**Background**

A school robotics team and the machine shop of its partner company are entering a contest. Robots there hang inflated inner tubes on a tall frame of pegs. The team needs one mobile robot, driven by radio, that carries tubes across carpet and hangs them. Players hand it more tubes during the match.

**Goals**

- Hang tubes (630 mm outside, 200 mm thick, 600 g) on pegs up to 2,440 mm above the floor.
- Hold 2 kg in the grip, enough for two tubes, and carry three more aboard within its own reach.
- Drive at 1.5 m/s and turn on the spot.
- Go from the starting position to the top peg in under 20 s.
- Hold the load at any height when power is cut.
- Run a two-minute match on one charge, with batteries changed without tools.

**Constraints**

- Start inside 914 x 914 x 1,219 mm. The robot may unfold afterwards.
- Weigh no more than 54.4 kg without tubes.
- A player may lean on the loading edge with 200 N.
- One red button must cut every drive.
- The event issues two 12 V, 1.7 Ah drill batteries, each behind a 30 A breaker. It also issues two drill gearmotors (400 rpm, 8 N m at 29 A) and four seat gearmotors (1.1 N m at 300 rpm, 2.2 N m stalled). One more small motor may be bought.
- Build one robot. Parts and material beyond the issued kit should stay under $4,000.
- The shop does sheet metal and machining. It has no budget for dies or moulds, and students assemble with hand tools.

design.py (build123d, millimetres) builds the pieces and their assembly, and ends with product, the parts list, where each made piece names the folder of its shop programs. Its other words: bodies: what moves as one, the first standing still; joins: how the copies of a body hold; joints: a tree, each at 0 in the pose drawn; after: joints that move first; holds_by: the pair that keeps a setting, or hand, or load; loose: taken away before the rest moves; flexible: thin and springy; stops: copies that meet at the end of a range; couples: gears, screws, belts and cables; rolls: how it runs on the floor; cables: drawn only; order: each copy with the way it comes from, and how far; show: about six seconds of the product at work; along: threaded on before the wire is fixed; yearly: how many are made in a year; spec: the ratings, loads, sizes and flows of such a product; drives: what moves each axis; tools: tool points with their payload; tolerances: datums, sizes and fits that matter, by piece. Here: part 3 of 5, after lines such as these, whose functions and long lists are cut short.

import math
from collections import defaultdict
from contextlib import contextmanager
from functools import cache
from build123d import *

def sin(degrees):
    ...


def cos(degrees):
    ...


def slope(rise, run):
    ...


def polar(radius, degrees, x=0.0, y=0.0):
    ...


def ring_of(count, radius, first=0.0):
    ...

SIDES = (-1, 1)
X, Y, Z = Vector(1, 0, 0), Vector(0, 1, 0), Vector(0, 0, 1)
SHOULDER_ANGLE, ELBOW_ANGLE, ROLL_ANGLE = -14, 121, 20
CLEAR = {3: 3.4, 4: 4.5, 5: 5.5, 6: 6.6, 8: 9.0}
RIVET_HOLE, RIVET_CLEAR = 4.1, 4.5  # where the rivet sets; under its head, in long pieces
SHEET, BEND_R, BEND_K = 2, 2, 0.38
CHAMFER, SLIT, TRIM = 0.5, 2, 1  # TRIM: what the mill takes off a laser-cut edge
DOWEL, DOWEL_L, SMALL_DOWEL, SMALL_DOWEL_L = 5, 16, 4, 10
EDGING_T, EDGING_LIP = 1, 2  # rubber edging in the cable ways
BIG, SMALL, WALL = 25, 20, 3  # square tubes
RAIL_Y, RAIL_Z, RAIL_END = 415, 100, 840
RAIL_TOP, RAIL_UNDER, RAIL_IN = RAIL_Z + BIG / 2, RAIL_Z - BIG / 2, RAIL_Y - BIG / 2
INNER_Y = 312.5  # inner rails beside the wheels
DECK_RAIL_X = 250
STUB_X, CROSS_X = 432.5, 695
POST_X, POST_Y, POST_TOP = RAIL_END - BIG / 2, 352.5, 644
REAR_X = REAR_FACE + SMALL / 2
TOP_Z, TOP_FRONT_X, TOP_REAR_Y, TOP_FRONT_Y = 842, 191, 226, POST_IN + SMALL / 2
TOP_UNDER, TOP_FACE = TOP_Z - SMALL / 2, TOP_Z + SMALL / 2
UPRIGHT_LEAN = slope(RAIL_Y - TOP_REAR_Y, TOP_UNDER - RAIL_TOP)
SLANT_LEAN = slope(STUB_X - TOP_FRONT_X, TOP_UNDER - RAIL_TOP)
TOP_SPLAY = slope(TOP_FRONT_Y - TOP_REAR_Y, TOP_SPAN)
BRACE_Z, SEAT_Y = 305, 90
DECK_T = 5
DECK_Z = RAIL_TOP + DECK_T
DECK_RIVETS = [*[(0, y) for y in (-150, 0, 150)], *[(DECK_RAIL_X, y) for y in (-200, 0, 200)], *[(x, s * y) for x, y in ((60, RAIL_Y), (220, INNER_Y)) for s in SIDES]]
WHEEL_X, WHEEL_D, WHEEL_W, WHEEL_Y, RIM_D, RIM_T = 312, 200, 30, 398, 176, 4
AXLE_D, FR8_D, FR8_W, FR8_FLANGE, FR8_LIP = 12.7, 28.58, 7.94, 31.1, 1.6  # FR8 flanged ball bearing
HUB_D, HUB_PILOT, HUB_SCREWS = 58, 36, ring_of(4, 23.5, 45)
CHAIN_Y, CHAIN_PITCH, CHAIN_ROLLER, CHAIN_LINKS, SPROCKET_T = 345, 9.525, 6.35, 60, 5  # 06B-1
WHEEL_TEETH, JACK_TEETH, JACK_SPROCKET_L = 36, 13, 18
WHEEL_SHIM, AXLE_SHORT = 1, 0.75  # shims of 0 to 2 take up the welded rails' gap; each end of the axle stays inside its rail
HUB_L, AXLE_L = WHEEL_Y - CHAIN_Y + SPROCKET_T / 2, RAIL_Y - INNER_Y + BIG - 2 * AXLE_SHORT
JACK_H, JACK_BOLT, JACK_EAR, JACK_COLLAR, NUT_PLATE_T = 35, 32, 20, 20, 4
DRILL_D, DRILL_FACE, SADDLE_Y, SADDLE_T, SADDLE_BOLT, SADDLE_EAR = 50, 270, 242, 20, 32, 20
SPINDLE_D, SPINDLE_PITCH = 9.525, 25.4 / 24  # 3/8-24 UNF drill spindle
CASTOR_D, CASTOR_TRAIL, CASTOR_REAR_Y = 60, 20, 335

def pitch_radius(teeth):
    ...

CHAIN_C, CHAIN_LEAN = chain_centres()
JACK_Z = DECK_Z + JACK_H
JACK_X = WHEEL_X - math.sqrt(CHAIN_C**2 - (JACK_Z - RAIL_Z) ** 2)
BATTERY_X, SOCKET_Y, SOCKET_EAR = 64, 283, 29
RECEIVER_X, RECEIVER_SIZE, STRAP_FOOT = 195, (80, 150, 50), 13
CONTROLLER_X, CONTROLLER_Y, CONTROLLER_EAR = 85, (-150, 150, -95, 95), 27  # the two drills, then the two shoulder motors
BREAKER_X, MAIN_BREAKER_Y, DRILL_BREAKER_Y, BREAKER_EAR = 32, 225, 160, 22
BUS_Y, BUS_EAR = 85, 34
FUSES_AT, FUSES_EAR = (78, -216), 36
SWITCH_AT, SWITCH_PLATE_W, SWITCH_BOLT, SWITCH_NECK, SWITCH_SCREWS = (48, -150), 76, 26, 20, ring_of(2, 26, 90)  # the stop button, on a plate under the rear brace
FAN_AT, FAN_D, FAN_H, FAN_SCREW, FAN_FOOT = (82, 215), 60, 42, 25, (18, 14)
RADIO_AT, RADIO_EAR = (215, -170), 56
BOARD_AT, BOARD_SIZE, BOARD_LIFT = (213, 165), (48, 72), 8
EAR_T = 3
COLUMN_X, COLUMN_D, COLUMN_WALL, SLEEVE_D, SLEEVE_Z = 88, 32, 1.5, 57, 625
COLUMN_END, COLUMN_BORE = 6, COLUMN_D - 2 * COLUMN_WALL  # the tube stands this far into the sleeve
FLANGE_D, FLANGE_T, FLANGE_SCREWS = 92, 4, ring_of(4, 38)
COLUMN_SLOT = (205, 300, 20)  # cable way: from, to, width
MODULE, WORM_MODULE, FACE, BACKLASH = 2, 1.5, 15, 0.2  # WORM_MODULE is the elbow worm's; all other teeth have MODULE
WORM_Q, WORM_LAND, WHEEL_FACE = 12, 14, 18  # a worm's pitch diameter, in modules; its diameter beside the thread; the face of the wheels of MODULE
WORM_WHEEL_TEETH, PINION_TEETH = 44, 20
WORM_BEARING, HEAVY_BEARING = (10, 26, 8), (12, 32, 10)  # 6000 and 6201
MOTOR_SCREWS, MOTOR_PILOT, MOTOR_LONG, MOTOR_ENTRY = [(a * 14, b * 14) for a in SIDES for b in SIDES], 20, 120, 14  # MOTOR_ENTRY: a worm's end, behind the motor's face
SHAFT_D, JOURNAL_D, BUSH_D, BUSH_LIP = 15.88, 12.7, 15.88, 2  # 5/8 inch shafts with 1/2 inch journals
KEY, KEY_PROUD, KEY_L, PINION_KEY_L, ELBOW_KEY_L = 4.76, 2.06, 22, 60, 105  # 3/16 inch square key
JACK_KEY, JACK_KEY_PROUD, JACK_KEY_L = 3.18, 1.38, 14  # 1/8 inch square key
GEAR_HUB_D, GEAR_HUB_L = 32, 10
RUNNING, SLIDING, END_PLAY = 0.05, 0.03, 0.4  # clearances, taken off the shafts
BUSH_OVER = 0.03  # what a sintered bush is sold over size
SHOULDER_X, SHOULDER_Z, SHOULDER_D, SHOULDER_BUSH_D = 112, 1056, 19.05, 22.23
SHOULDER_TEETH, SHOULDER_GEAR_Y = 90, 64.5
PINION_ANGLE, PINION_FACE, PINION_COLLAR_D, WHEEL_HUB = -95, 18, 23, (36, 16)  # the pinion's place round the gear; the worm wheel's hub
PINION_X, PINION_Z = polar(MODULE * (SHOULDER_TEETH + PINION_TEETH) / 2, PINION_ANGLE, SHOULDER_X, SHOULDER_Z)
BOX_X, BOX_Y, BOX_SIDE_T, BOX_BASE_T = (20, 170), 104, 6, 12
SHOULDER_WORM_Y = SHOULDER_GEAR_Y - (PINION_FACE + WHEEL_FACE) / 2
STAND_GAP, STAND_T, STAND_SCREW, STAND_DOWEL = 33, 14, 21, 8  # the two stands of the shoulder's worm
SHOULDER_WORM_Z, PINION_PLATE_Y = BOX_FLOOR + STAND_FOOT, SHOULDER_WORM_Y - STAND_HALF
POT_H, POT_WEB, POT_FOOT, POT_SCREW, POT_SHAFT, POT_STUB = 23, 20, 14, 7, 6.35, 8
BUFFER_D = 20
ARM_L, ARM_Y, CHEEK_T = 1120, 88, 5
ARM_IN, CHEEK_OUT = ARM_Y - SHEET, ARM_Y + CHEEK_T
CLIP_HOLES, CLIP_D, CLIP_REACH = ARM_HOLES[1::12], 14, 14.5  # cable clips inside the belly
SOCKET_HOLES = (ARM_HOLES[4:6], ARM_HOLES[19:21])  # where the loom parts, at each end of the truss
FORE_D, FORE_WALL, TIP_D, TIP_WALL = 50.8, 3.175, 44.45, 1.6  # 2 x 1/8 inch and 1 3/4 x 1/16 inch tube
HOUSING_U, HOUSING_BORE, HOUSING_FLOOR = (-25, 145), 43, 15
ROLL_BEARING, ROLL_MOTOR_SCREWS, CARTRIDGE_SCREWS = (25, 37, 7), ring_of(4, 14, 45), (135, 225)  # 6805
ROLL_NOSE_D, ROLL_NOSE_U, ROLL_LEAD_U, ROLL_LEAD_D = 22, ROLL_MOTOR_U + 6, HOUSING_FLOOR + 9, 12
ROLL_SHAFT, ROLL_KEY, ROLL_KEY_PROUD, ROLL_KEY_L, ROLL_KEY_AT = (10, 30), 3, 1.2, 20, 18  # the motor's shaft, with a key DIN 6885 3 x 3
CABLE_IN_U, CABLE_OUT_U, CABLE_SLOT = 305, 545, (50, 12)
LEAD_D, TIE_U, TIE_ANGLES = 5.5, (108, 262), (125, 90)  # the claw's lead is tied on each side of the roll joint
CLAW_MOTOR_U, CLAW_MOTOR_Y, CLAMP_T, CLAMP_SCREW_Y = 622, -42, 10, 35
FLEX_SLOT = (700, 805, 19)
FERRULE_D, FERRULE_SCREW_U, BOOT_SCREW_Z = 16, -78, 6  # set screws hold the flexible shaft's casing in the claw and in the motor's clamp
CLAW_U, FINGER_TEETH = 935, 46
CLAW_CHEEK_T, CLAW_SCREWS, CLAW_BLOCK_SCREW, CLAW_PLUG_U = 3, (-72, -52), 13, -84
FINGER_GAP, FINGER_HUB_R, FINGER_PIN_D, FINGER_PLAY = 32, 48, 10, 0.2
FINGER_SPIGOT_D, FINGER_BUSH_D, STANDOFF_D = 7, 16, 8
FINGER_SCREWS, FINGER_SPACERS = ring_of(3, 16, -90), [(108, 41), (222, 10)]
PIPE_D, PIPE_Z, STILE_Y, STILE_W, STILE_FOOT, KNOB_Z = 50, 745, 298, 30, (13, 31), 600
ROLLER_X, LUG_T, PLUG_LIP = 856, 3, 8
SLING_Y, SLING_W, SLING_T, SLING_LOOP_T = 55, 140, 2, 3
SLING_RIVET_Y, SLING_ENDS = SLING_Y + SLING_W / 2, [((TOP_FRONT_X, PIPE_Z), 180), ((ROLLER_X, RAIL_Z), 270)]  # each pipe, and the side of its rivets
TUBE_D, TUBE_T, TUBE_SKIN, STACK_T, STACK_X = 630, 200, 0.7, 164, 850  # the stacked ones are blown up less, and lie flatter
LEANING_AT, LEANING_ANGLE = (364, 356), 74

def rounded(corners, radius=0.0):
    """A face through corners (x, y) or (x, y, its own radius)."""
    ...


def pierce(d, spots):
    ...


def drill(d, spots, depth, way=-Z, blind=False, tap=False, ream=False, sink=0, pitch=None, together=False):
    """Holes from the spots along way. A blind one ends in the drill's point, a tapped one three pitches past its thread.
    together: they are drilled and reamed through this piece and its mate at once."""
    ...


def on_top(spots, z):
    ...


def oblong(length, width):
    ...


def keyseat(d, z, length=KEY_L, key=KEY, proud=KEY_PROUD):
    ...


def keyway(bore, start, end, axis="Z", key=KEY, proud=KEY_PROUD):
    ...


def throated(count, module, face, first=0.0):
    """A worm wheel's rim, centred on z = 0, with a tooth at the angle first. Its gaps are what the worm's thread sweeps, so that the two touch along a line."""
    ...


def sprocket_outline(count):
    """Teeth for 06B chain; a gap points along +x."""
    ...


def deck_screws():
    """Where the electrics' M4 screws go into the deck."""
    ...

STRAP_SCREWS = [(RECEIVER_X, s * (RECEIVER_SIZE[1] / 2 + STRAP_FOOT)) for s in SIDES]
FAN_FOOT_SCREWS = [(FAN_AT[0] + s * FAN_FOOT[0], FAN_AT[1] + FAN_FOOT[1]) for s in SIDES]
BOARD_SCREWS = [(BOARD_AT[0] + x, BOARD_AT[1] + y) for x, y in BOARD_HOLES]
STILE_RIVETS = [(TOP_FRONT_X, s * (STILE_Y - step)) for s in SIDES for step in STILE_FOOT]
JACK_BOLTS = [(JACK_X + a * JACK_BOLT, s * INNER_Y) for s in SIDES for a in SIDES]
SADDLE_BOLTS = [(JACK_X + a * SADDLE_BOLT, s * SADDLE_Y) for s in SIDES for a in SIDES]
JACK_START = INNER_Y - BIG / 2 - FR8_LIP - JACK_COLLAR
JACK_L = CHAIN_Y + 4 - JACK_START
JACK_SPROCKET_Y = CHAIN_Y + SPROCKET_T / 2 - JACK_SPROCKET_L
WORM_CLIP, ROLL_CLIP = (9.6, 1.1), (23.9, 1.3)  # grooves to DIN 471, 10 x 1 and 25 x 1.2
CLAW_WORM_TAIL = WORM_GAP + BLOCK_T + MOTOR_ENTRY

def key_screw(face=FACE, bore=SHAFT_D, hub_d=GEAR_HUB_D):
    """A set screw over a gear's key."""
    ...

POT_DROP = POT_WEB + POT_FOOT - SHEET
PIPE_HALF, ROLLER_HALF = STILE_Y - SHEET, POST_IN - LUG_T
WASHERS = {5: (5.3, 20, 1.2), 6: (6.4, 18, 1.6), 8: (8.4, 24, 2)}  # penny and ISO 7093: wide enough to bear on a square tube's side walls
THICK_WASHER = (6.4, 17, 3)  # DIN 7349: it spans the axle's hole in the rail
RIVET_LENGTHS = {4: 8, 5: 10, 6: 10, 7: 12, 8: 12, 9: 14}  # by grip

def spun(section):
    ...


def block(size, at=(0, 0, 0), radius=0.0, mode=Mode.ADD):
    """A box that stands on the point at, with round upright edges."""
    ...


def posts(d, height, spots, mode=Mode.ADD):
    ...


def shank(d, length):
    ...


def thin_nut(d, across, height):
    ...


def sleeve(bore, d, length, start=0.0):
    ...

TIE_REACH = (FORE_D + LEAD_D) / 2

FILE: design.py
def make_cable_tie():
    """Drawn tight round the forearm and a lead that lies on +x."""
    with BuildPart() as tie:
        with BuildSketch() as strap:
            for more, mode in ((1.2, Mode.ADD), (0, Mode.SUBTRACT)):
                big, small = FORE_D / 2 + more, LEAD_D / 2 + more
                turn = math.degrees(math.acos((big - small) / TIE_REACH))
                arcs = [[polar(big, a) for a in (turn, 180, -turn)], [polar(small, a, TIE_REACH) for a in (-turn, 0, turn)]]
                add(Face(Wire([*(Edge.make_three_point_arc(*arc) for arc in arcs), *(Edge.make_line(arcs[k][2], arcs[1 - k][0]) for k in (0, 1))])), mode=mode)
            with Locations(Rot(Z=-45) * Pos(FORE_D / 2 + 2.8, 0)):
                Rectangle(4.6, 6)
        extrude(strap.sketch, amount=2.4, both=True)
    return tie.part


def make_base_grommet():
    with BuildPart() as bush:
        bore, end = COLUMN_BORE / 2 - EDGING_T, -BOX_BASE_T - FLANGE_T
        spun([(bore, end), (COLUMN_BORE / 2, end), (COLUMN_BORE / 2, 0), (COLUMN_BORE / 2 + EDGING_LIP, 0), (COLUMN_BORE / 2 + EDGING_LIP, 2), (bore, 2, 1.5)])
    return bush.part


def make_cable_clip():
    """Its two legs lie on z = 0, and the bundle runs along y."""
    middle, width = (CLIP_REACH, CLIP_D / 2 + 1), 10
    with BuildPart() as clip:
        with BuildSketch(Plane.XZ):
            add(rounded([(-5, 0), (CLIP_REACH, 0), (CLIP_REACH, 2), (-5, 2)]))
            with Locations(middle):
                Circle(CLIP_D / 2 + 1)
            pierce(CLIP_D, [middle])
        extrude(amount=width / 2, both=True)
        posts(RIVET_HOLE, 2, [(0, 0, 0)], Mode.SUBTRACT)
    return clip.part


def edging(d, wall, length, width):
    """A rubber channel round a slot that faces +x in a tube about Z."""
    prism = lambda more: Solid.extrude(Plane((0, 0, 0), x_dir=Z, z_dir=X) * oblong(length + 2 * more, width + 2 * more), X * d)
    shell = lambda more: Solid.revolve(Plane.XZ * rounded([(r, s * length) for r, s in ((d / 2 - wall - more, -1), (d / 2 + more, -1), (d / 2 + more, 1), (d / 2 - wall - more, 1))]), 360, Axis.Z).rotate(Axis.Z, 180)
    with BuildPart() as channel:
        add(prism(EDGING_LIP) & shell(EDGING_T))
        add(prism(-EDGING_T), mode=Mode.SUBTRACT)
        add(shell(0) - prism(0), mode=Mode.SUBTRACT)
    return channel.part


EDGINGS = {  # the tube's diameter and wall, the opening's length and width
    "Column edging": (COLUMN_D, COLUMN_WALL, COLUMN_SLOT[1] - COLUMN_SLOT[0], COLUMN_SLOT[2]),
    "Housing grommet": (FORE_D, (FORE_D - HOUSING_BORE) / 2, ROLL_LEAD_D, ROLL_LEAD_D),
    "Forearm edging": (FORE_D, FORE_WALL, *CABLE_SLOT),
    "Tip edging": (TIP_D, TIP_WALL, *CABLE_SLOT),
    "Shaft edging": (TIP_D, TIP_WALL, FLEX_SLOT[1] - FLEX_SLOT[0], FLEX_SLOT[2]),
}


def make_edging(name):
    return edging(*EDGINGS[name])


def make_board_spacer():
    return sleeve(3.2, 6, BOARD_LIFT)


def make_finger_standoff():
    return sleeve(4, STANDOFF_D, FINGER_GAP, -FINGER_GAP / 2)


def make_rivet(grip):
    with BuildPart() as rivet:
        spun([(0, 0.5), (1.2, 0.5), (1.2, 1.7), (3, 1.5), (4.2, 0.6), (4.2, 0), (2, 0), (2, -grip), (2.9, -grip - 0.6), (2.9, -grip - 2), (2, -grip - 4), (0, -grip - 4)])
    return rivet.part


def make_key(size, length):
    """It lies along z, on its seat's floor at x = 0."""
    with BuildPart() as key:
        with BuildSketch(Plane.YZ):
            SlotOverall(length, size, rotation=90)
        extrude(amount=size)
    return key.part


def make_magnet():
    with BuildPart() as magnet:
        posts(6, 3, [(0, 0, 0)])
    return magnet.part


def make_star_knob():
    with BuildPart() as knob:
        with BuildSketch(Plane.XY.offset(13)) as star:
            Circle(20)
            with PolarLocations(22.4, 7):
                Circle(6, mode=Mode.SUBTRACT)
            fillet(star.vertices(), 2.4)
        extrude(amount=13)
        fillet(knob.faces().sort_by(Axis.Z)[-1].edges(), 2)
        posts(14, 13, [(0, 0, 0)])
        posts(8, 14, [(0, 0, 0)], Mode.SUBTRACT)
    return knob.part


def make_circlip():
    inner = ROLL_CLIP[0] / 2
    with BuildPart() as clip:
        with BuildSketch():
            with Locations((0, 0.6)):
                Circle(inner + 2.4)
            with Locations((0, -inner - 1)):
                Rectangle(12.2, 8)
            Circle(inner + 4.4, mode=Mode.INTERSECT)
            Circle(inner, mode=Mode.SUBTRACT)
            Rectangle(4.2, 2 * inner, align=(Align.CENTER, Align.MAX), mode=Mode.SUBTRACT)
            pierce(2, [(s * 4.1, -13.8) for s in SIDES])
        extrude(amount=1.2)
    return clip.part


def make_worm_circlip():
    inner = WORM_CLIP[0] / 2
    with BuildPart() as clip:
        with BuildSketch():
            with Locations((0, 0.4)):
                Circle(inner + 1.4)
            with Locations((0, -inner - 1)):
                Rectangle(8, 5)
            Circle(inner + 3.3, mode=Mode.INTERSECT)
            Circle(inner, mode=Mode.SUBTRACT)
            Rectangle(1.6, 2 * inner, align=(Align.CENTER, Align.MAX), mode=Mode.SUBTRACT)
            pierce(1.5, [(s * 2.4, -6) for s in SIDES])
        extrude(amount=1)
    return clip.part


# ======================================================================== Worm wheels
def keyed_wheel(module, face, bore, hub):
    """Its hub stands toward +z."""
    throated(WORM_WHEEL_TEETH, module, face)
    posts(*hub, [(0, 0, face / 2)])
    posts(bore, face + hub[1], [(0, 0, -face / 2)], Mode.SUBTRACT)
    keyway(bore, -face / 2, face / 2 + hub[1])
    key_screw(face, bore, hub[0])


def make_shoulder_worm_wheel():
    with BuildPart() as wheel:
        keyed_wheel(MODULE, WHEEL_FACE, SHOULDER_D, WHEEL_HUB)
    return wheel.part


def make_worm_wheel():
    with BuildPart() as wheel:
        keyed_wheel(WORM_MODULE, FACE, SHAFT_D, (GEAR_HUB_D, GEAR_HUB_L))
    return wheel.part


def make_finger_wheel():
    """+x points at the worm; the teeth stand a quarter pitch off it, so that one wheel fits both sides. Three standoffs through it drive the finger."""
    with BuildPart() as wheel:
        throated(FINGER_TEETH, MODULE, WHEEL_FACE, 90 / FINGER_TEETH)
        posts(FINGER_PIN_D, WHEEL_FACE, [(0, 0, -WHEEL_FACE / 2)], Mode.SUBTRACT)
        posts(STANDOFF_D, WHEEL_FACE, [(-y, x, -WHEEL_FACE / 2) for x, y in FINGER_SCREWS], Mode.SUBTRACT)
    return wheel.part


# ======================================================================== Bearings, bushes, wheels and chains
def make_stand_bearing_inner():
    return sleeve(HEAVY_BEARING[0], 18.4, HEAVY_BEARING[2])


def make_stand_bearing_outer():
    return sleeve(19, *HEAVY_BEARING[1:])


def make_worm_bearing_inner():
    return sleeve(10, 15.1, 8)


def make_worm_bearing_outer():
    return sleeve(15.7, 26, 8)


def make_roll_bearing_inner():
    return sleeve(ROLL_BEARING[0], 28.8, ROLL_BEARING[2])


def make_roll_bearing_outer():
    return sleeve(29.4, *ROLL_BEARING[1:])


def flanged(bore, d, flange_d, lip, depth):
    """Its flange stands on z = 0."""
    with BuildPart() as ring:
        spun([(bore / 2, -depth), (d / 2 - 0.3, -depth), (d / 2, 0.3 - depth), (d / 2, 0), (flange_d / 2, 0), (flange_d / 2, lip), (bore / 2, lip)])
    return ring.part


def make_axle_bearing_inner():
    return sleeve(AXLE_D, 17.5, FR8_W, FR8_LIP - FR8_W)


def make_axle_bearing_outer():
    return flanged(18.1, FR8_D, FR8_FLANGE, FR8_LIP, FR8_W - FR8_LIP)


def make_small_bush():
    return flanged(JOURNAL_D, BUSH_D + BUSH_OVER, 22, BUSH_LIP, CHEEK_T)


def make_shoulder_bush():
    return flanged(SHOULDER_D, SHOULDER_BUSH_D + BUSH_OVER, 30, BUSH_LIP, BOX_SIDE_T)


def make_tyre():
    with BuildPart() as tyre:
        spun([(RIM_D / 2, 0), (WHEEL_D / 2, 0, 6), (WHEEL_D / 2, WHEEL_W, 6), (RIM_D / 2, WHEEL_W)])
    return tyre.part


JACK_HUB_D, JACK_SET_Z = 28, 9


def make_jack_sprocket():
    with BuildPart() as sprocket:
        extrude(Pos(0, 0, -SPROCKET_T / 2) * sprocket_outline(JACK_TEETH), amount=SPROCKET_T, dir=Z)
        posts(JACK_HUB_D, JACK_SPROCKET_L, [(0, 0, -SPROCKET_T / 2)])
        posts(AXLE_D, JACK_SPROCKET_L, [(0, 0, -SPROCKET_T / 2)], Mode.SUBTRACT)
        block((2 * JACK_KEY_PROUD + 0.3, JACK_KEY, JACK_SPROCKET_L), (AXLE_D / 2, 0, -SPROCKET_T / 2), mode=Mode.SUBTRACT)
        posts(4, JACK_HUB_D, [Location((0, 0, JACK_SET_Z), (0, 90, 0))], Mode.SUBTRACT)
    return sprocket.part


CHAIN_RUN = CHAIN_C * cos(CHAIN_LEAN) / CHAIN_PITCH  # in pitches


def chain_links():
    """Where each link lies: the wheel's sprocket turns about the origin, the jackshaft's about x = CHAIN_C."""
    wrap, pins = JACK_TEETH * (0.5 - CHAIN_LEAN / 180), []
    big, small = pitch_radius(WHEEL_TEETH), pitch_radius(JACK_TEETH)
    for k in range(CHAIN_LINKS):
        if k < CHAIN_RUN:
            pins.append(polar(k * CHAIN_PITCH, -CHAIN_LEAN, *polar(big, 90 - CHAIN_LEAN)))
        elif k < CHAIN_RUN + wrap:
            pins.append(polar(small, 90 - CHAIN_LEAN - (k - CHAIN_RUN) * 360 / JACK_TEETH, CHAIN_C))
        elif k < 2 * CHAIN_RUN + wrap:
            pins.append(polar((k - CHAIN_RUN - wrap) * CHAIN_PITCH, 180 + CHAIN_LEAN, *polar(small, CHAIN_LEAN - 90, CHAIN_C)))
        else:
            pins.append(polar(big, CHAIN_LEAN - 90 - (k - 2 * CHAIN_RUN - wrap) * 360 / WHEEL_TEETH))
    return [Location((Vector(a) + Vector(b)) / 2, slope(b[1] - a[1], b[0] - a[0])) for a, b in zip(pins, pins[1:] + pins[:1])]


def chain_plates(inside, outside):
    with BuildSketch(Plane.XY.offset(inside / 2), Plane.XY.offset(-outside / 2), mode=Mode.PRIVATE) as plates:
        SlotCenterToCenter(CHAIN_PITCH, 8.26)
    extrude(plates.sketch, amount=(outside - inside) / 2, dir=Z)


def make_chain():
    with BuildPart() as inner:
        chain_plates(5.72, 8.53)
        posts(CHAIN_ROLLER, 5.72, [(s * CHAIN_PITCH / 2, 0, -2.86) for s in SIDES])
    with BuildPart() as outer:
        chain_plates(8.63, 10.73)
        posts(3.28, 13.5, [(s * CHAIN_PITCH / 2, 0, -6.75) for s in SIDES])
    with BuildPart() as chain:
        add([place * (outer if k % 2 else inner).part for k, place in enumerate(chain_links())])
    return chain.part


CASTOR_STEM, CASTOR_AXLE = 45, (CASTOR_TRAIL, 0, CASTOR_D / 2 - RAIL_UNDER)


def make_castor_head():
    with BuildPart() as head:
        spun([(0, -8.4), (8.5, -8.4), (8.5, -6.4), (6, -6.4), (6, -4), (18, -4), (18, 0, 2), (4, 0), (4, CASTOR_STEM - 1), (3, CASTOR_STEM), (0, CASTOR_STEM)])
    return head.part


def make_castor_fork():
    x, _, z = CASTOR_AXLE
    with BuildPart() as fork:
        posts(36, 2, [(0, 0, -6.2)])
        block((25, 26, 2), (0, 0, -6.2))
        for y in (13, -11):
            extrude(Plane.XZ.offset(-y) * rounded([(-12.5, -5), (x - 7, z - 8, 6), (x + 12, z - 8, 6), (12.5, -5)]), amount=2, dir=-Y)
        with Locations(Location(CASTOR_AXLE, (90, 0, 0))):
            spin = [(0, -15.5), (5, -15.5), (5, -12), (3, -12), (3, 12), (5, 12), (5, 15.5), (0, 15.5)]
            add(Solid.revolve(Plane.XZ * rounded(spin), 360, Axis.Z))  # the riveted axle
        posts(12.2, 3, [(0, 0, -7)], Mode.SUBTRACT)
    return fork.part


def make_castor_wheel(d):
    half = [(3.1, 10.8), (7, 10.8), (7, 4.5), (0.37 * d, 4.5), (0.37 * d, 9), (d / 2, 9, 3.5)]
    with BuildPart() as wheel:
        spun(half + [(r, -z, *rest) for r, z, *rest in half[::-1]])
    return wheel.part


BUFFER_L = BOX_Y - ARM_IN


def make_buffer():
    with BuildPart() as buffer:
        spun([*shank(6, BOX_SIDE_T), (3, 0), (BUFFER_D / 2, 0), (BUFFER_D / 2, BUFFER_L, 2), (0, BUFFER_L)])
    return buffer.part


DRILL_L, DRILL_TERMINAL = 120, 12


def make_drill_motor():
    """Its face is z = 0; the gearbox and the motor lie behind it."""
    with BuildPart() as motor:
        spun([(7.1, 0), (DRILL_D / 2 - 4, 0), (DRILL_D / 2, -4), (DRILL_D / 2, -55), (19, -55), (19, -DRILL_L, 2), (6, -DRILL_L), (6, -DRILL_L - 3), (0, -DRILL_L - 3), (0, -12), (7.1, -12)])
        for s in SIDES:
            block((1, 6, 7), (s * DRILL_TERMINAL, 0, -DRILL_L - 7))
    return motor.part


DRILL_NOSE = JACK_START - DRILL_FACE


def make_drill_spindle():
    with BuildPart() as spindle:
        spun([(0, -12), (7, -12), (7, DRILL_NOSE), (SPINDLE_D / 2, DRILL_NOSE), (SPINDLE_D / 2, DRILL_NOSE + 11), (4, DRILL_NOSE + 12), (2.5, DRILL_NOSE + 12), (2.5, DRILL_NOSE - 3), (0, DRILL_NOSE - 3)])
    return spindle.part

MOTOR_BOX, MOTOR_THREAD, SOCKET_DEEP = (36, 36, 30), 10, 18


def make_seat_motor_gearbox():
    """Its face is z = 0, and the motor's can lies along -x."""
    with BuildPart() as box:
        block(MOTOR_BOX, (0, 0, -MOTOR_BOX[2]), 3)
        posts(MOTOR_PILOT - 0.1, 2, [(0, 0, 0)])
        posts(26, 12, [Location((-30, 0, -MOTOR_BOX[2] / 2), (0, 90, 0))])
        posts(14.2, 30, [(0, 0, -SOCKET_DEEP - 3)], Mode.SUBTRACT)
        posts(4, MOTOR_THREAD, on_top(MOTOR_SCREWS, -MOTOR_THREAD), Mode.SUBTRACT)
    return box.part


def make_seat_motor_can():
    with BuildPart() as can:
        section = [(-30, 0), (-30, 19), (8 - MOTOR_LONG, 19, 9), (8 - MOTOR_LONG, 6), (-MOTOR_LONG, 6, 1), (-MOTOR_LONG, 0)]
        revolve(Pos(0, 0, -MOTOR_BOX[2] / 2) * rounded(section), Axis((0, 0, -MOTOR_BOX[2] / 2), X))
    return can.part


def d_section(low, high, mode=Mode.ADD):
    """8 across, with a flat 3 from the axis."""
    with BuildSketch(Plane.XY.offset(low), mode=Mode.PRIVATE) as section:
        Circle(4)
        with Locations((4, 0)):
            Rectangle(2, 8, mode=Mode.SUBTRACT)
    extrude(Pos(0, 0, low) * section.sketch_local, amount=high - low, dir=Z, mode=mode)


def make_seat_motor_output():
    with BuildPart() as output:
        posts(14, SOCKET_DEEP + 5, [(0, 0, -SOCKET_DEEP - 3)])
        d_section(-SOCKET_DEEP, 2, Mode.SUBTRACT)
    return output.part


BOOT_L, FLEX_SOCKET_END, FERRULE_END = 32, -CLAW_WORM_TAIL - 12, CLAW_PLUG_U - 8
CASING_D, CORE_D, CORE_ENDS = 8, 5, (20, FLEX_SOCKET_END - 14)
CORE_BORE_R = CORE_D / 2 + 0.2


def make_flexible_shaft_plug():
    """The core's end at the motor; its collar turns in the boot."""
    with BuildPart() as plug:
        d_section(-SOCKET_DEEP + 2, 2.4)
        spun([(0, 2.4), (4, 2.4), (4, 6), (5, 6), (5, CORE_ENDS[0]), (0, CORE_ENDS[0])])
    return plug.part


def make_flexible_shaft_boot():
    with BuildPart() as boot:
        spun([(4.1, 2.4), (MOTOR_PILOT / 2 - 0.55, 2.4), (MOTOR_PILOT / 2 - 0.05, 2.9), (MOTOR_PILOT / 2 - 0.05, CLAMP_T + 4), (6, BOOT_L), (CORE_BORE_R, BOOT_L), (CORE_BORE_R, CORE_ENDS[0] + 0.2), (5.1, CORE_ENDS[0] + 0.2), (5.1, 5.8), (4.1, 5.8)])
    return boot.part


def make_flexible_shaft_socket():
    """The core's end at the worm; its collar turns in the ferrule."""
    with BuildPart() as socket:
        spun([(0, CORE_ENDS[1]), (5, CORE_ENDS[1]), (5, FLEX_SOCKET_END - 4), (4, FLEX_SOCKET_END - 4), (4, FLEX_SOCKET_END), (6.5, FLEX_SOCKET_END), (6.5, FLEX_SOCKET_END + 26), (0, FLEX_SOCKET_END + 26)])
        d_section(-CLAW_WORM_TAIL - 1, 0, Mode.SUBTRACT)
    return socket.part


def make_flexible_shaft_ferrule():
    end, r = FLEX_SOCKET_END - 0.2, FERRULE_D / 2 - 0.05
    with BuildPart() as ferrule:
        spun([(CORE_BORE_R, FERRULE_END), (6, FERRULE_END), (r, CLAW_PLUG_U), (r, end - 0.5), (r - 0.5, end), (4.1, end), (4.1, end - 3.6), (5.1, end - 3.6), (5.1, end - 14), (CORE_BORE_R, end - 14)])
    return ferrule.part


ROLL_GEARBOX_L, ROLL_MOTOR_L, ROLL_BRAKE, ROLL_MOTOR_THREAD = 46, 96, (26, 14), 7


def make_roll_gearbox():
    bore = ROLL_SHAFT[0] / 2 + 0.1
    with BuildPart() as box:
        spun([(0, -ROLL_GEARBOX_L), (18, -ROLL_GEARBOX_L), (18, -0.4), (17.6, 0), (11, 0), (11, 2.5), (bore, 2.5), (bore, -7), (0, -7)])
        posts(3, ROLL_MOTOR_THREAD, on_top(ROLL_MOTOR_SCREWS, -ROLL_MOTOR_THREAD), Mode.SUBTRACT)
    return box.part


def make_roll_motor():
    """With its brake on its back."""
    with BuildPart() as motor:
        r, end = ROLL_BRAKE[0] / 2, -ROLL_MOTOR_L - ROLL_BRAKE[1]
        spun([(0, end), (r, end, 1), (r, -ROLL_MOTOR_L), (17.9, -ROLL_MOTOR_L, 1), (17.9, -ROLL_GEARBOX_L), (0, -ROLL_GEARBOX_L)])
        for s in SIDES:
            block((3.2, 0.5, 6), (0, s * 15.5, -ROLL_MOTOR_L - 6))
    return motor.part


def make_roll_motor_shaft():
    d, length = ROLL_SHAFT
    with BuildPart() as shaft:
        spun([(0, -7), (d / 2 - 0.01, -7), (d / 2 - 0.01, length - CHAMFER), (d / 2 - CHAMFER, length), (0, length)])
        keyseat(d, ROLL_KEY_AT, ROLL_KEY_L, ROLL_KEY, ROLL_KEY_PROUD)
    return shaft.part


POT_BUSH, POT_LUGS = (9.525, 25.4 / 32), 21  # 3/8-32 bush
POT_D, POT_L, POT_REACH = 22.2, 12.7, 22.2  # 7/8 inch precision potentiometer: its case, and its shaft from the mounting face


def make_pot_body():
    with BuildPart() as body:
        spun([(0, -POT_L), (POT_D / 2, -POT_L, 1), (POT_D / 2, 0), (POT_BUSH[0] / 2, 0), (POT_BUSH[0] / 2, 9.5), (POT_SHAFT / 2 + 0.05, 9.5), (POT_SHAFT / 2 + 0.05, -6), (0, -6)])
        for x in (-5, 0, 5):
            block((3, 12, 0.8), (x, 6 - POT_LUGS, -6))
    return body.part


def make_pot_shaft():
    with BuildPart() as shaft:
        posts(POT_SHAFT, POT_REACH + 6, [(0, 0, -6)])
    return shaft.part


def make_pot_nut():
    return thin_nut(POT_BUSH[0], 12.7, 2.5)


REED_L = 24


def make_reed_switch():
    with BuildPart() as switch:
        spun([*shank(8, REED_L), (4, 0), (0, 0)])
    return switch.part


PACK_Y, PACK_SIZE, TOWER_Z = 333, (94, 65, 50), 27.5
SOCKET_L = 71


def ears(reach, along, y=0.0):
    """A foot with a hole at each end."""
    with BuildSketch(mode=Mode.PRIVATE) as foot:
        SlotCenterToCenter(2 * reach, 11, rotation=along)
        pierce(CLEAR[4], ring_of(2, reach, along))
    extrude(Pos(0, y) * foot.sketch, amount=EAR_T)


def make_drill_pack():
    """The tower with its contacts points along -y."""
    with BuildPart() as pack:
        block(PACK_SIZE, (0, PACK_SIZE[1] / 2, TOWER_Z - PACK_SIZE[2] / 2))
        fillet(pack.edges(), 8)
        posts(30, 55, [Location((0, 0, TOWER_Z), (90, 0, 0))])
    return pack.part


SOCKET_TERMINALS = [(s * 9, SOCKET_Y - PACK_Y - 13, 50) for s in SIDES]


def make_pack_socket():
    with BuildPart() as socket:
        block((42, SOCKET_L, 46), (0, -SOCKET_L / 2, 0))
        fillet(socket.edges().filter_by(Axis.Y).group_by(Axis.Z)[-1], 7)
        ears(SOCKET_EAR, 0, SOCKET_Y - PACK_Y)
        posts(5, 5, [(x, y, z - 5) for x, y, z in SOCKET_TERMINALS])
        posts(30, 55, [Location((0, 0, TOWER_Z), (90, 0, 0))], Mode.SUBTRACT)
    return socket.part


BREAKER_STUDS = [(0, s * 8, 28) for s in SIDES]
BUS_STUDS = [(0, y, 18) for y in range(-24, 25, 8)]
CONTROLLER_STUDS = [(a * 16, b * 12, 24) for a in SIDES for b in SIDES]  # supply, then motor
CONTROLLER_PLUG = (16, 0, 22)
RECEIVER_STUDS = [(-28, y, RECEIVER_SIZE[2] + 10) for y in range(-60, 25, 14)]  # three fused supplies, minus, then the relays of elbow, roll and claw
FUSE_STUDS = [(-15, 0, 22), *[(15, y, 22) for y in range(-25, 26, 10)]]  # the feed, then the six ways
SWITCH_BODY, SWITCH_TRAVEL = (50, 64, 52), 6
SWITCH_STUDS = [(0, s * 16, -SWITCH_BODY[2] - 16) for s in SIDES]
LOOM_PLUG, LOOM_REACH = (24, 20, 56), 20  # width, height and length of the pair; its middle from the rivets
RECEIVER_PLUGS = [(26, y, RECEIVER_SIZE[2] + 8) for y in (-55, -24, -12, 12, 24, 55)]  # radio, four pulse outputs, sensor port
RADIO_PLUG = (0, 36, 31)


def make_breaker():
    with BuildPart() as breaker:
        ears(BREAKER_EAR, 90)
        block((20, 32, 17), radius=3)
        posts(4.8, 11, [(x, y, z - 11) for x, y, z in BREAKER_STUDS])
    return breaker.part


def make_bus_strip():
    with BuildPart() as strip:
        ears(BUS_EAR, 90)
        block((18, 57, 12), radius=2)
        posts(5, 6, [(x, y, z - 6) for x, y, z in BUS_STUDS])
    return strip.part


def make_fuse_block():
    with BuildPart() as fuses:
        ears(FUSES_EAR, 90)
        block((44, 60, 16), radius=3)
        posts(5, 6, [(x, y, z - 6) for x, y, z in FUSE_STUDS])
        for _, y, _ in FUSE_STUDS[1:]:
            block((19, 5, 12), (0, y, 16), 1)
    return fuses.part


def make_stop_switch():
    """Its face is z = 0; the body hangs below it."""
    with BuildPart() as switch:
        block(SWITCH_BODY, (0, 0, -SWITCH_BODY[2]), 5)
        posts(SWITCH_NECK, 12, [(0, 0, 0)])
        posts(8, 16, SWITCH_STUDS)
        posts(10.2, 32, [(0, 0, -20)], Mode.SUBTRACT)
        posts(5, 10, on_top(SWITCH_SCREWS, -10), Mode.SUBTRACT)
    return switch.part


def make_stop_button():
    under = 12 + SWITCH_TRAVEL
    with BuildPart() as button:
        spun([(0, SWITCH_TRAVEL - 20), (5, SWITCH_TRAVEL - 20), (5, under), (12, under), (20, under + 8, 2), (20, under + 18, 6), (0, under + 21)])
    return button.part


def make_loom_socket():
    """It lies along y beside its two rivets, on z = 0."""
    width, height, length = LOOM_PLUG
    pitch = SOCKET_HOLES[0][1] - SOCKET_HOLES[0][0]
    with BuildPart() as socket:
        block((LOOM_REACH + 5, pitch + 12, 2), (LOOM_REACH / 2 - 2.5, 0, 0), 2)
        block((width, length - 16, height), (LOOM_REACH, 0, 0), 2)
        block((width - 4, 20, height - 4), (LOOM_REACH, (length - 16) / 2 - 10, 2), mode=Mode.SUBTRACT)
        block((3, 20, 1), (LOOM_REACH - 4, (length - 16) / 2 - 10, 2))  # its key
        posts(RIVET_HOLE, 2, [(0, s * pitch / 2, 0) for s in SIDES], Mode.SUBTRACT)
    return socket.part


def make_loom_plug():
    width, height, length = LOOM_PLUG
    with BuildPart() as plug:
        block((width - 4.2, 36, height - 4.2), (LOOM_REACH, length / 2 - 10, 2.1))
        block((3.2, 36, 1.1), (LOOM_REACH - 4, length / 2 - 10, 2), mode=Mode.SUBTRACT)
    return plug.part


def make_speed_controller():
    with BuildPart() as controller:
        ears(CONTROLLER_EAR, 0)
        block((44, 44, 18), radius=3)
        for x in (-8, -4, 0, 4, 8):
            block((1.5, 38, 14), (x, 0, 18))  # heat sink
        posts(5, 6, [(x, y, z - 6) for x, y, z in CONTROLLER_STUDS])
        block((4, 9, 4), (*CONTROLLER_PLUG[:2], 18))
    return controller.part


def make_receiver():
    with BuildPart() as receiver:
        block(RECEIVER_SIZE, radius=6)
        fillet(receiver.edges().group_by(Axis.Z)[-1], 3)
        block((14, 100, 5), (-28, -18, RECEIVER_SIZE[2]), 1)
        posts(5, 5, [(x, y, z - 5) for x, y, z in RECEIVER_STUDS])
        for x, y, z in RECEIVER_PLUGS:
            block((10, 24 if abs(y) > 30 else 8, 8), (x, y, z - 8), 2)
    return receiver.part


def make_radio():
    with BuildPart() as radio:
        ears(RADIO_EAR, 90)
        block((42, 100, 25), radius=4)
        block((24, 10, 6), (*RADIO_PLUG[:2], 25), 2)
        posts(7, 85, [(0, -36, 25)])  # aerial
    return radio.part


FAN_T = 15


def make_fan_frame():
    with BuildPart() as frame:
        block((FAN_D, FAN_D, FAN_T), radius=4)
        posts(FAN_D - 3, FAN_T, [(0, 0, 0)], Mode.SUBTRACT)
        posts(29, 2.4, [(0, 0, 0)])
        for angle in (30, 150, 270):
            extrude(Rot(Z=angle) * rounded([(13, -2), (29.5, -2), (29.5, 2), (13, 2)]), amount=2.4, dir=Z)
        posts(4.3, FAN_T, [(a * FAN_SCREW, b * FAN_SCREW, 0) for a in SIDES for b in SIDES], Mode.SUBTRACT)
    return frame.part


def make_fan_rotor():
    with BuildPart() as rotor:
        posts(29, 12.1, [(0, 0, 2.4)])
        with Locations(*[Rot(Z=k * 360 / 7) * Location((20, 0, 8.6), (38, 0, 0)) for k in range(7)]):
            Box(14, 15, 1)
    return rotor.part


# ======================================================================== Slings and inner tubes
TUBE_R = (TUBE_D - TUBE_T) / 2
SLING_REACH = math.sqrt((TUBE_D / 2) ** 2 - SLING_Y**2) - TUBE_T / 2  # where the leaning tube is widest across a sling


def make_sling():
    """Webbing as it hangs round the leaning tube."""
    loop, bight = (PIPE_D + SLING_LOOP_T) / 2, TUBE_T / 2 + SLING_T / 2
    rounds = [((TOP_FRONT_X, PIPE_Z), -loop), *((polar(s * SLING_REACH, 180 - LEANING_ANGLE, *LEANING_AT), bight) for s in (1, -1)), ((ROLLER_X, RAIL_Z), -loop)]
    runs = []
    for (a, ra), (b, rb) in zip(rounds, rounds[1:]):
        heading = slope(b[1] - a[1], b[0] - a[0]) - math.degrees(math.asin((rb - ra) / math.dist(a, b)))
        runs.append((polar(ra, heading - 90, *a), polar(rb, heading - 90, *b)))
    with BuildPart() as sling:
        with BuildSketch():
            with BuildLine():
                for k, run in enumerate(runs):
                    line = Line(*run)
                    if k + 1 < len(runs):
                        TangentArc(run[1], runs[k + 1][0], tangent=line % 1)
            trace(line_width=SLING_T)
            with Locations(rounds[0][0], rounds[-1][0]):
                Circle(PIPE_D / 2 + SLING_LOOP_T)
                Circle(PIPE_D / 2, mode=Mode.SUBTRACT)
        extrude(amount=SLING_W, dir=Z)
        for middle, side in SLING_ENDS:
            drill(RIVET_HOLE, [(*polar(PIPE_D / 2 + SLING_LOOP_T, side, *middle), SLING_W / 2)], SLING_LOOP_T + 1, -Vector(*polar(1, side)))
    return sling.part


def make_inner_tube():
    with BuildPart() as tube:
        Torus(TUBE_R, TUBE_T / 2)
        Torus(TUBE_R, TUBE_T / 2 - TUBE_SKIN, mode=Mode.SUBTRACT)
    return tube.part


def make_stacked_tube():
    with BuildPart() as tube:
        with BuildSketch(Plane.XZ):
            with Locations((TUBE_R, 0)):
                Ellipse(TUBE_T / 2, STACK_T / 2)
                Ellipse(TUBE_T / 2 - TUBE_SKIN, STACK_T / 2 - TUBE_SKIN, mode=Mode.SUBTRACT)
        revolve(axis=Axis.Z)
    return tube.part


# ======================================================================== Layout: where each copy sits, on which body, and in what order
placed, bodies, fasteners, joins, order = defaultdict(list), defaultdict(list), {}, [], []
links, benches = [("frame", Location())], [order]


def at(origin=(0, 0, 0), z=Z, x=None):
    return Plane(origin, x_dir=x, z_dir=z).location


def side_view(angle):
    """The direction at an angle from +x toward +z."""
    return Vector(cos(angle), 0, sin(angle))


def side_plate(s, inner, thickness, x=0.0, z=0.0):
    """A plate drawn as seen from the right, on side s, its inner face at |y| = inner."""
    return at((x, inner + thickness if s > 0 else -inner, z), -Y, X)


def across(spots, y):
    return [(x, y, z) for x, z in spots]


def xyz(vector):
    return [round(v, 4) for v in Vector(vector)]


def point(frame, *spot):
    return xyz((frame * Pos(*spot)).position)


def heading(frame, way):
    return xyz((frame * Pos(way)).position - frame.position)


@contextmanager
def on(body=None, frame=Location()):
    """What follows moves with this body, and is placed in this frame within the last."""
    links.append((body or links[-1][0], links[-1][1] * frame))
    yield links[-1][1]
    links.pop()


def copies(name, places, body=None):
    first = len(placed[name])
    placed[name] += [links[-1][1] * place for place in (places if isinstance(places, list) else [places])]
    names = [f"{name}-{k + 1}" for k in range(first, len(placed[name]))]
    bodies[body or links[-1][0]] += names
    return names


def step(names, way=None, travel=0.0, **how):
    frame = links[-1][1]
    if isinstance(way, list):
        how["path"] = [heading(frame, move) for move in way]
    elif way is not None:
        how |= {"from": heading(frame, way), "travel": travel}
    benches[-1].append({"put": names, **how})


def join(how, name, *others):
    joins.extend([name, other, how] for other in others)


def put(name, place=Location(), way=None, travel=0.0, body=None, **joined):
    """One copy, the way it comes from, and its joins, as in weld=[copy, copy]."""
    copy, = copies(name, place, body)
    step([copy], way, travel)
    for how, others in joined.items():
        join(how, copy, *others)
    return copy


def put_all(name, places, way, travel):
    names = copies(name, places)
    step(names, way, travel)
    return names


def unit(place, way, travel, *parts):
    """A bought unit's parts (name, body), put in together."""
    names = [copies(name, place, body)[0] for name, body in parts]
    step(names, way, travel)
    return names


@contextmanager
def group(name, way, travel=0.0):
    benches.append([])
    yield
    steps = benches.pop()
    benches[-1].append({"group": name, "steps": steps})
    step(["@" + name], way, travel)


def fasten(name, entry, spots, out, travel, path=None):
    fasteners[name] = entry
    return put_all(name, [at(spot, out) for spot in spots], path or out, travel)


# Screws that go into tapped metal are set with a removable thread locker; the bolts' nuts lock by an insert.
STANDARDS = {"Cap": "ISO4762", "Button": "ISO7380", "Set": "ISO4026"}


def screws(kind, d, length, spots, out, path=None):
    finish = "blackened steel" if kind == "Set" else "zinc steel"
    return fasten(f"{kind} screw M{d}x{length}", {"bought": f"{STANDARDS[kind]} M{d}x{length}", "finish": finish}, spots, out, length + 12, path)


def screws_round(kind, d, length, radius, z, angles):
    return [screws(kind, d, length, [(*polar(radius, angle), z)], Vector(*polar(1, angle)))[0] for angle in angles]


def washers(d, spots, out):
    """Gives the spots on top of them."""
    bore, outside, t = WASHERS[d]
    entry = {"bought": f"large or penny washer {'ISO7093 ' * (d > 5)}M{d}, {outside} x {t}, zinc steel", "material": "zinc steel", "finish": "zinc steel", "grams": round(0.00616 * (outside**2 - bore**2) * t, 1)}
    fasten(f"Wide washer M{d}", entry, spots, out, 16)
    return [Vector(spot) + out * t for spot in spots]


def nuts(d, spots, out, washer=False, path=None):
    return fasten(f"Lock nut M{d}", {"bought": f"ISO10511 M{d}"}, washers(d, spots, out) if washer else spots, out, 16, path)


def line_slot(name, tube, z, angle):
    put(name, Location((0, 0, z), angle), Vector(*polar(1, angle)), 20, snap=[tube])


def rivets(grip, spots, out):
    length = RIVET_LENGTHS[grip]
    entry = {"bought": f"aluminium blind rivet, 4 by {length}, set in {grip} mm", "material": "aluminium AlMg3.5", "finish": "aluminium", "grams": 0.7, "set": True}
    return fasten(f"Blind rivet for {grip} mm", entry, spots, out, grip + 10)


def dowels(spots, out, host, d=DOWEL, length=DOWEL_L):
    """Driven in until their outer ends lie at the spots."""
    for copy in fasten(f"Dowel {d}x{length}", {"bought": f"ISO2338 {d}x{length}"}, [Vector(spot) - out * length for spot in spots], out, length + 4):
        join("press", copy, host)


def keys(d, seats, size=KEY, proud=KEY_PROUD):
    for z, length in seats:
        put(f"Key {length}", Pos(d / 2 + proud - size, 0, z), X, 8)


def bearing(name, place, way, travel, inner, outer, shaft=None, housing=None):
    rings = unit(place, way, travel, (f"{name} inner ring", inner), (f"{name} outer ring", outer))
    for ring, seat_of in zip(rings, (shaft, housing)):
        if seat_of:
            join("press", ring, seat_of)
    return rings


SIDE_NAME = {-1: "right", 1: "left"}

# ---- The welded frame
rear_rail = put("Rear rail", at((0, 0, RAIL_Z), Z, Y))
side_rails = {s: put("Side rail", Pos(0, s * RAIL_Y, RAIL_Z), Z, 40, weld=[rear_rail]) for s in SIDES}
inner_rails = {s: put("Inner rail", Pos(0, s * INNER_Y, RAIL_Z), Z, 40, weld=[rear_rail]) for s in SIDES}
put("Deck rail", at((DECK_RAIL_X, 0, RAIL_Z), Z, Y), Z, 40, weld=inner_rails.values())
put("Cross bar", at((CROSS_X, 0, RAIL_UNDER - SMALL / 2), Z, Y), -Z, 40, weld=side_rails.values())
uprights, slants, front_posts = {}, {}, {}
for s in SIDES:
    stub = put("Rail stub", at((STUB_X, 0, RAIL_Z), Z, s * Y), Z, 40, weld=[side_rails[s], inner_rails[s]])
    post_stub = put("Post stub", at((POST_X, 0, RAIL_Z), Z, s * Y), Z, 40, weld=[side_rails[s]])
    put("Roller lug", side_plate(s, ROLLER_HALF, LUG_T, z=RAIL_Z), -s * Y, 20, weld=[post_stub])
    front_posts[s] = put("Front post", at((POST_X, s * POST_Y, RAIL_TOP), s * X, Z), Z, 40, weld=[post_stub])
    uprights[s] = put("Rear upright", at((REAR_X, s * RAIL_Y, RAIL_TOP), s * X, (0, -s * sin(UPRIGHT_LEAN), cos(UPRIGHT_LEAN))), Z, 40, weld=[side_rails[s]])
    slants[s] = put("Slant", at((STUB_X, s * TOP_FRONT_Y, RAIL_TOP), -Y, side_view(90 + SLANT_LEAN)), Z, 40, weld=[stub])
put("Rear brace", at((REAR_X, 0, BRACE_Z), X, Y), -X, 40, weld=uprights.values())
top_rails = [put("Top rear rail", at((REAR_X, 0, TOP_Z), Z, Y), Z, 40, weld=uprights.values()), put("Top front rail", at((TOP_FRONT_X, 0, TOP_Z), Z, Y), Z, 40, weld=slants.values())]
put("Rail doubler", at((TOP_FRONT_X, 0, TOP_UNDER - SMALL / 2), Z, Y), -Z, 40, weld=top_rails[1:])
for s in SIDES:
    put("Top side rail", at((REAR_X + SMALL / 2, s * TOP_REAR_Y, TOP_Z), s * Z, (cos(TOP_SPLAY), s * sin(TOP_SPLAY), 0)), Z, 40, weld=top_rails)
    put("Seat rail", Pos(0, s * SEAT_Y, TOP_Z), Z, 40, weld=top_rails)
put("Deck", Pos(0, 0, RAIL_TOP), [Z * 5, X * 25, Y * -900])
rivets(DECK_T + WALL, on_top(DECK_RIVETS, DECK_Z), Z)

# ---- Castors
CASTORS = {f"{SIDE_NAME[s]} {end} castor": at((x, s * y, RAIL_UNDER), Z, trail) for s in SIDES for end, x, y, trail in (("rear", 0, CASTOR_REAR_Y, X), ("front", POST_X, RAIL_Y, -X))}
castor_wheels = {}
for name, place in CASTORS.items():
    rear = "rear" in name
    kind, wheel = ("Rear castor", "Grey castor wheel") if rear else ("Castor", "Red castor wheel")
    wheel = copies(wheel, place * at(CASTOR_AXLE, Y), name + " wheel")
    step(copies(f"{kind} head", place) + copies(f"{kind} fork", place, name) + wheel, -Z, CASTOR_STEM + 10)
    nuts(8, [place.position + Z * (BIG + DECK_T * rear)], Z, washer=True)
    castor_wheels[name] = wheel[0]

# ---- Drive: drill, jackshaft, chain and wheel
drive_parts = {}
for s in SIDES:
    wheel, jack = f"{SIDE_NAME[s]} wheel", f"{SIDE_NAME[s]} jackshaft"
    chain_frame = at((WHEEL_X, s * CHAIN_Y, RAIL_Z), -s * Y, (JACK_X - WHEEL_X, 0, JACK_Z - RAIL_Z))
    with group(wheel, -Z, WHEEL_D), on(wheel, chain_frame * Location((0, 0, CHAIN_Y - WHEEL_Y), 90 - CHAIN_LEAN)):
        hub = put("Wheel hub")
        bearing("Axle bearing", at(z=-Z), -Z, 12, "frame", wheel, housing=hub)
        put("Hub spacer", Pos(0, 0, FR8_W - FR8_LIP), Z, HUB_L, "frame")
        bearing("Axle bearing", at(Z * HUB_L), Z, 12, "frame", wheel, housing=hub)
        cup = put("Wheel cup", Location(), -Z, 40)
        screws("Button", 5, 12, on_top(HUB_SCREWS, 0), -Z)
        tyre = put("Tyre", Location(), -Z, 40, glue=[cup])
        sprocket = put("Wheel sprocket", Pos(0, 0, HUB_L - SPROCKET_T), Z, 12)
        screws("Button", 5, 12, on_top(HUB_SCREWS, HUB_L), Z)
        put("Short spacer", at(Z * -FR8_LIP, -Z), -Z, 10, "frame")
        put("Long spacer", Pos(0, 0, HUB_L + FR8_LIP), Z, 10, "frame")
        put("Wheel shim", Pos(0, 0, WHEEL_Y - INNER_Y - BIG / 2 - WHEEL_SHIM), Z, 10, "frame")
    with on(frame=at((WHEEL_X, 0, RAIL_Z), s * Y, X)):
        put("Wheel axle", Pos(0, 0, INNER_Y - BIG / 2 + AXLE_SHORT), Z, 140)
        for z, out in ((INNER_Y - BIG / 2, -Z), (RAIL_Y + BIG / 2, Z)):
            put("Thick washer", at(Z * z, out), out, 16)
            screws("Button", 6, 16, [Z * z + out * THICK_WASHER[2]], out)
    jack_frame = chain_frame * Location((CHAIN_C, 0, 0), 90 - CHAIN_LEAN - (math.ceil(CHAIN_RUN) - CHAIN_RUN) * 360 / JACK_TEETH) * at(Z * CHAIN_Y, -Z, X)
    with group(jack, Z, 80):
        jack_block = put("Jackshaft block", side_plate(s, INNER_Y - BIG / 2, BIG, JACK_X, JACK_Z))
        with on(jack, jack_frame):
            with group(jack + " and bearing", -Z, 80):  # a sleeve over the collar presses it into the block by the bearing's flange
                shaft = put("Jackshaft", Pos(0, 0, JACK_START))
                bearing("Axle bearing", at(Z * (INNER_Y - BIG / 2), -Z), Z, JACK_L, jack, "frame", shaft, jack_block)
            bearing("Axle bearing", at(Z * (INNER_Y + BIG / 2)), Z, 40, jack, "frame", shaft, jack_block)  # pressed by both rings at once, with collar and block on a stepped anvil
            put("Short spacer", Pos(0, 0, INNER_Y + BIG / 2 + FR8_LIP), Z, 30)
            keys(AXLE_D, [(JACK_SPROCKET_Y + JACK_SPROCKET_L / 2, JACK_KEY_L)], JACK_KEY, JACK_KEY_PROUD)
            small_sprocket = put("Jackshaft sprocket", at(Z * CHAIN_Y, -Z, X), Z, 30)
            screws_round("Set", 4, 6, AXLE_D / 2 + JACK_KEY_PROUD + 6, CHAIN_Y - JACK_SET_Z, [0])
            spindle = copies("Drill spindle", Pos(0, 0, DRILL_FACE))
        drill_motor = copies("Drill motor", at((JACK_X, s * DRILL_FACE, JACK_Z), s * Y, X))
        step(drill_motor + spindle, -s * Y, 30)
        put("Locking screw", at((JACK_X, s * (JACK_START + JACK_L), JACK_Z), s * Y), s * Y, 80, jack)  # keeps the spindle from unscrewing in reverse
        put("Drill saddle", side_plate(s, SADDLE_Y - SADDLE_T / 2, SADDLE_T, JACK_X, JACK_Z), -s * Y, DRILL_L, clamp=drill_motor)
    bolts = [spot for spot in JACK_BOLTS if spot[1] * s > 0]
    screws("Cap", 6, 65, on_top(bolts, DECK_Z + JACK_EAR), Z)
    put("Nut plate", Pos(JACK_X, s * INNER_Y, RAIL_UNDER - NUT_PLATE_T), -Z, 20)
    nuts(6, on_top(bolts, RAIL_UNDER - NUT_PLATE_T), -Z)
    bolts = [spot for spot in SADDLE_BOLTS if spot[1] * s > 0]
    screws("Cap", 5, 70, on_top(bolts, JACK_Z + SADDLE_EAR), Z)
    nuts(5, on_top(bolts, RAIL_TOP), -Z, washer=True)
    chain = copies("Chain", chain_frame)
    step(chain, in_place="wound")  # closed by its joining link
    drive_parts[s] = dict(tyre=tyre, sprockets=[small_sprocket, sprocket], chain=chain[0], motor=drill_motor + spindle)

# ---- Electrics
PACKS = {s: at((BATTERY_X, s * PACK_Y, DECK_Z), Z, s * X) for s in SIDES}
MAIN_BREAKERS, DRILL_BREAKERS, BUSES = ({s: Pos(BREAKER_X, s * y, DECK_Z) for s in SIDES} for y in (MAIN_BREAKER_Y, DRILL_BREAKER_Y, BUS_Y))
CONTROLLERS = [Pos(CONTROLLER_X, y, DECK_Z) for y in CONTROLLER_Y]
RECEIVER, RADIO, BOARD = Pos(RECEIVER_X, 0, DECK_Z), Pos(*RADIO_AT, DECK_Z), Pos(*BOARD_AT, DECK_Z + BOARD_LIFT)
FUSES, SWITCH = Pos(*FUSES_AT, DECK_Z), Pos(*SWITCH_AT, BRACE_Z - SMALL / 2 - FLANGE_T)
for name, places in (("Pack socket", PACKS.values()), ("Main breaker", MAIN_BREAKERS.values()), ("Drill breaker", DRILL_BREAKERS.values()), ("Bus strip", BUSES.values()),
                     ("Fuse block", [FUSES]), ("Speed controller", CONTROLLERS), ("Radio", [RADIO]), ("Receiver", [RECEIVER])):
    put_all(name, list(places), Z, 70)
screws("Button", 4, 8, on_top(deck_screws(), DECK_Z + EAR_T), Z, [Z * 130, X * -300])
put("Receiver strap", at((RECEIVER_X, 0, DECK_Z + RECEIVER_SIZE[2] + SHEET), -Z, Y), Z, 70)
screws("Button", 4, 8, on_top(STRAP_SCREWS, DECK_Z + SHEET), Z)
put_all("Board spacer", [Pos(x, y, DECK_Z) for x, y in BOARD_SCREWS], Z, 20)
put("Sensor board", BOARD, Z, 20)
screws("Cap", 3, 16, on_top(BOARD_SCREWS, DECK_Z + BOARD_LIFT + 1.6), Z)
with group("fan", Z, 90), on(frame=at((*FAN_AT, DECK_Z), Y, -X)) as fan_frame:
    put("Fan bracket")
    unit(Pos(0, FAN_H, -FAN_T), -Z, 20, ("Fan frame", None), ("Fan rotor", None))
    corners = [(s * FAN_SCREW, FAN_H + s * FAN_SCREW) for s in SIDES]
    screws("Cap", 3, 25, on_top(corners, SHEET), Z)
    nuts(3, on_top(corners, -FAN_T), -Z)
screws("Button", 4, 8, on_top(FAN_FOOT_SCREWS, DECK_Z + SHEET), Z)
with group("stop switch", X, 60), on(frame=SWITCH):
    put("Stop switch")
    put("Switch plate", Location(), Z, 20)
    screws("Button", 5, 12, on_top(SWITCH_SCREWS, FLANGE_T), Z)
    put("Stop button", Location(), Z, 40, "stop button")  # the knob goes on after the plate
bolts = [(REAR_X, SWITCH_AT[1] + s * SWITCH_BOLT) for s in SIDES]
screws("Button", 5, 35, washers(5, on_top(bolts, BRACE_Z + SMALL / 2), Z), Z)
nuts(5, on_top(bolts, SWITCH.position.Z), -Z)
for s in SIDES:
    put("Drill pack", PACKS[s], s * Y, 120)

# ---- Column
with group("column", Z, TOP_FACE), on(frame=Pos(COLUMN_X, 0, 0)):
    part = put("Column flange", Pos(0, 0, DECK_Z))
    for name, z in (("Column tube", 0), ("Column reducer", SLEEVE_Z), ("Column sleeve", 0), ("Column flange", TOP_FACE - FLANGE_T)):
        part = put(name, Pos(0, 0, z), Z, 30, weld=[part])
    line_slot("Column edging", "Column tube-1", sum(COLUMN_SLOT[:2]) / 2, 0)
for x, y in FLANGE_SCREWS:
    screws("Cap", 5, 10, [(COLUMN_X + x, y, DECK_Z + FLANGE_T)], Z, [Z * 130, Vector(x, y) * 22])


# ---- Worm units and geared shafts
def seat_motor(place, output, body):
    """Gearbox and can at one place, and the output turned with what it drives."""
    motor = copies("Seat motor gearbox", place) + copies("Seat motor output", output, body)
    step(motor + copies("Seat motor can", place), Vector(heading(place, -Z)), 24)
    return motor


def keyed_gear(name, y, hub, way, travel, bore=SHAFT_D, face=FACE):
    """On a shaft along z, with its hub toward hub * z."""
    gear = put(name, at(Z * y, hub * Z, X), way, travel)
    screws_round("Set", 5, 6, bore / 2 + KEY_PROUD + 6, y + hub * (face + GEAR_HUB_L) / 2, [0])
    return gear


def cable_clip(place):
    put("Cable clip", place, Vector(heading(place, Z)), 20)
    screws("Button", 4, 8, [point(place, 0, 0, 2)], Vector(heading(place, Z)))


def meshing(angle, count, toward, other):
    """Where a tooth of the other gear stands, which lies in the direction toward."""
    return toward + 180 - (180 - count * (toward - angle)) / other


def cap_and_pot(x, z, out, angle, shaft_d, turning):
    """The cap on a joint's near end, and the potentiometer on its far end."""
    start = -out - END_PLAY * (1 if turning == "upper arm" else 2)
    with on(turning, at((x, 0, z), Y, side_view(angle))):
        put("Shaft cap", at(Z * start, -Z), -Z, 10)
        screws("Button", 6, 16, [Z * (start - 5)], -Z)
    with on(frame=Pos(x, out, z - POT_WEB)):
        with group(turning + " pot", Y, 30):
            put("Pot bracket")
            seat_of = at((0, POT_H, POT_WEB), -Y, X)
            step(copies("Pot body", seat_of) + copies("Pot shaft", seat_of, turning), Y, 30)
            put("Pot nut", seat_of * Pos(0, 0, SHEET), -Y, 30)
        screws("Button", 4, 8, [(s * POT_SCREW, SHEET, POT_WEB - POT_DROP) for s in SIDES], Y)
    length = 6 if shaft_d > JOURNAL_D else 3
    with on(turning, at((x, 0, z), Y, side_view(angle))):
        screws_round("Set", 3, length, POT_SHAFT / 2 + length, out + POT_STUB / 2, [0])


def reed_switches(spots, tip, face, s):
    put_all("Reed switch", [at((x, s * (tip + REED_L), z), s * Y) for x, z in spots], s * Y, 30)
    put_all("Reed nut", [at((x, s * face, z), s * Y) for x, z in spots], s * Y, 30)


# ---- Shoulder
ARM = Pos(SHOULDER_X, 0, SHOULDER_Z) * Rot(Y=-SHOULDER_ANGLE)
SHOULDER_PINION_TURN = meshing(SHOULDER_ANGLE, SHOULDER_TEETH, PINION_ANGLE, PINION_TEETH)
SHOULDER_WORM = at((PINION_X, SHOULDER_WORM_Y, SHOULDER_WORM_Z), X, -Z)
shoulder_motors, stands = {}, {}


def worm_stand(s, turn):
    """A stand with its motor, on the end s of the worm; both cans lie toward the right."""
    place = at(Z * s * (STAND_GAP + STAND_T), -s * Z, X)
    with group(f"{'rear' if s < 0 else 'front'} stand", s * Z, 50):
        stands[s] = put("Worm stand", place)
        shoulder_motors[s] = seat_motor(place * Rot(Z=-s * 90), turn * place, "shoulder worm")
        screws("Cap", 4, 20, on_top(MOTOR_SCREWS, s * STAND_GAP), -s * Z)
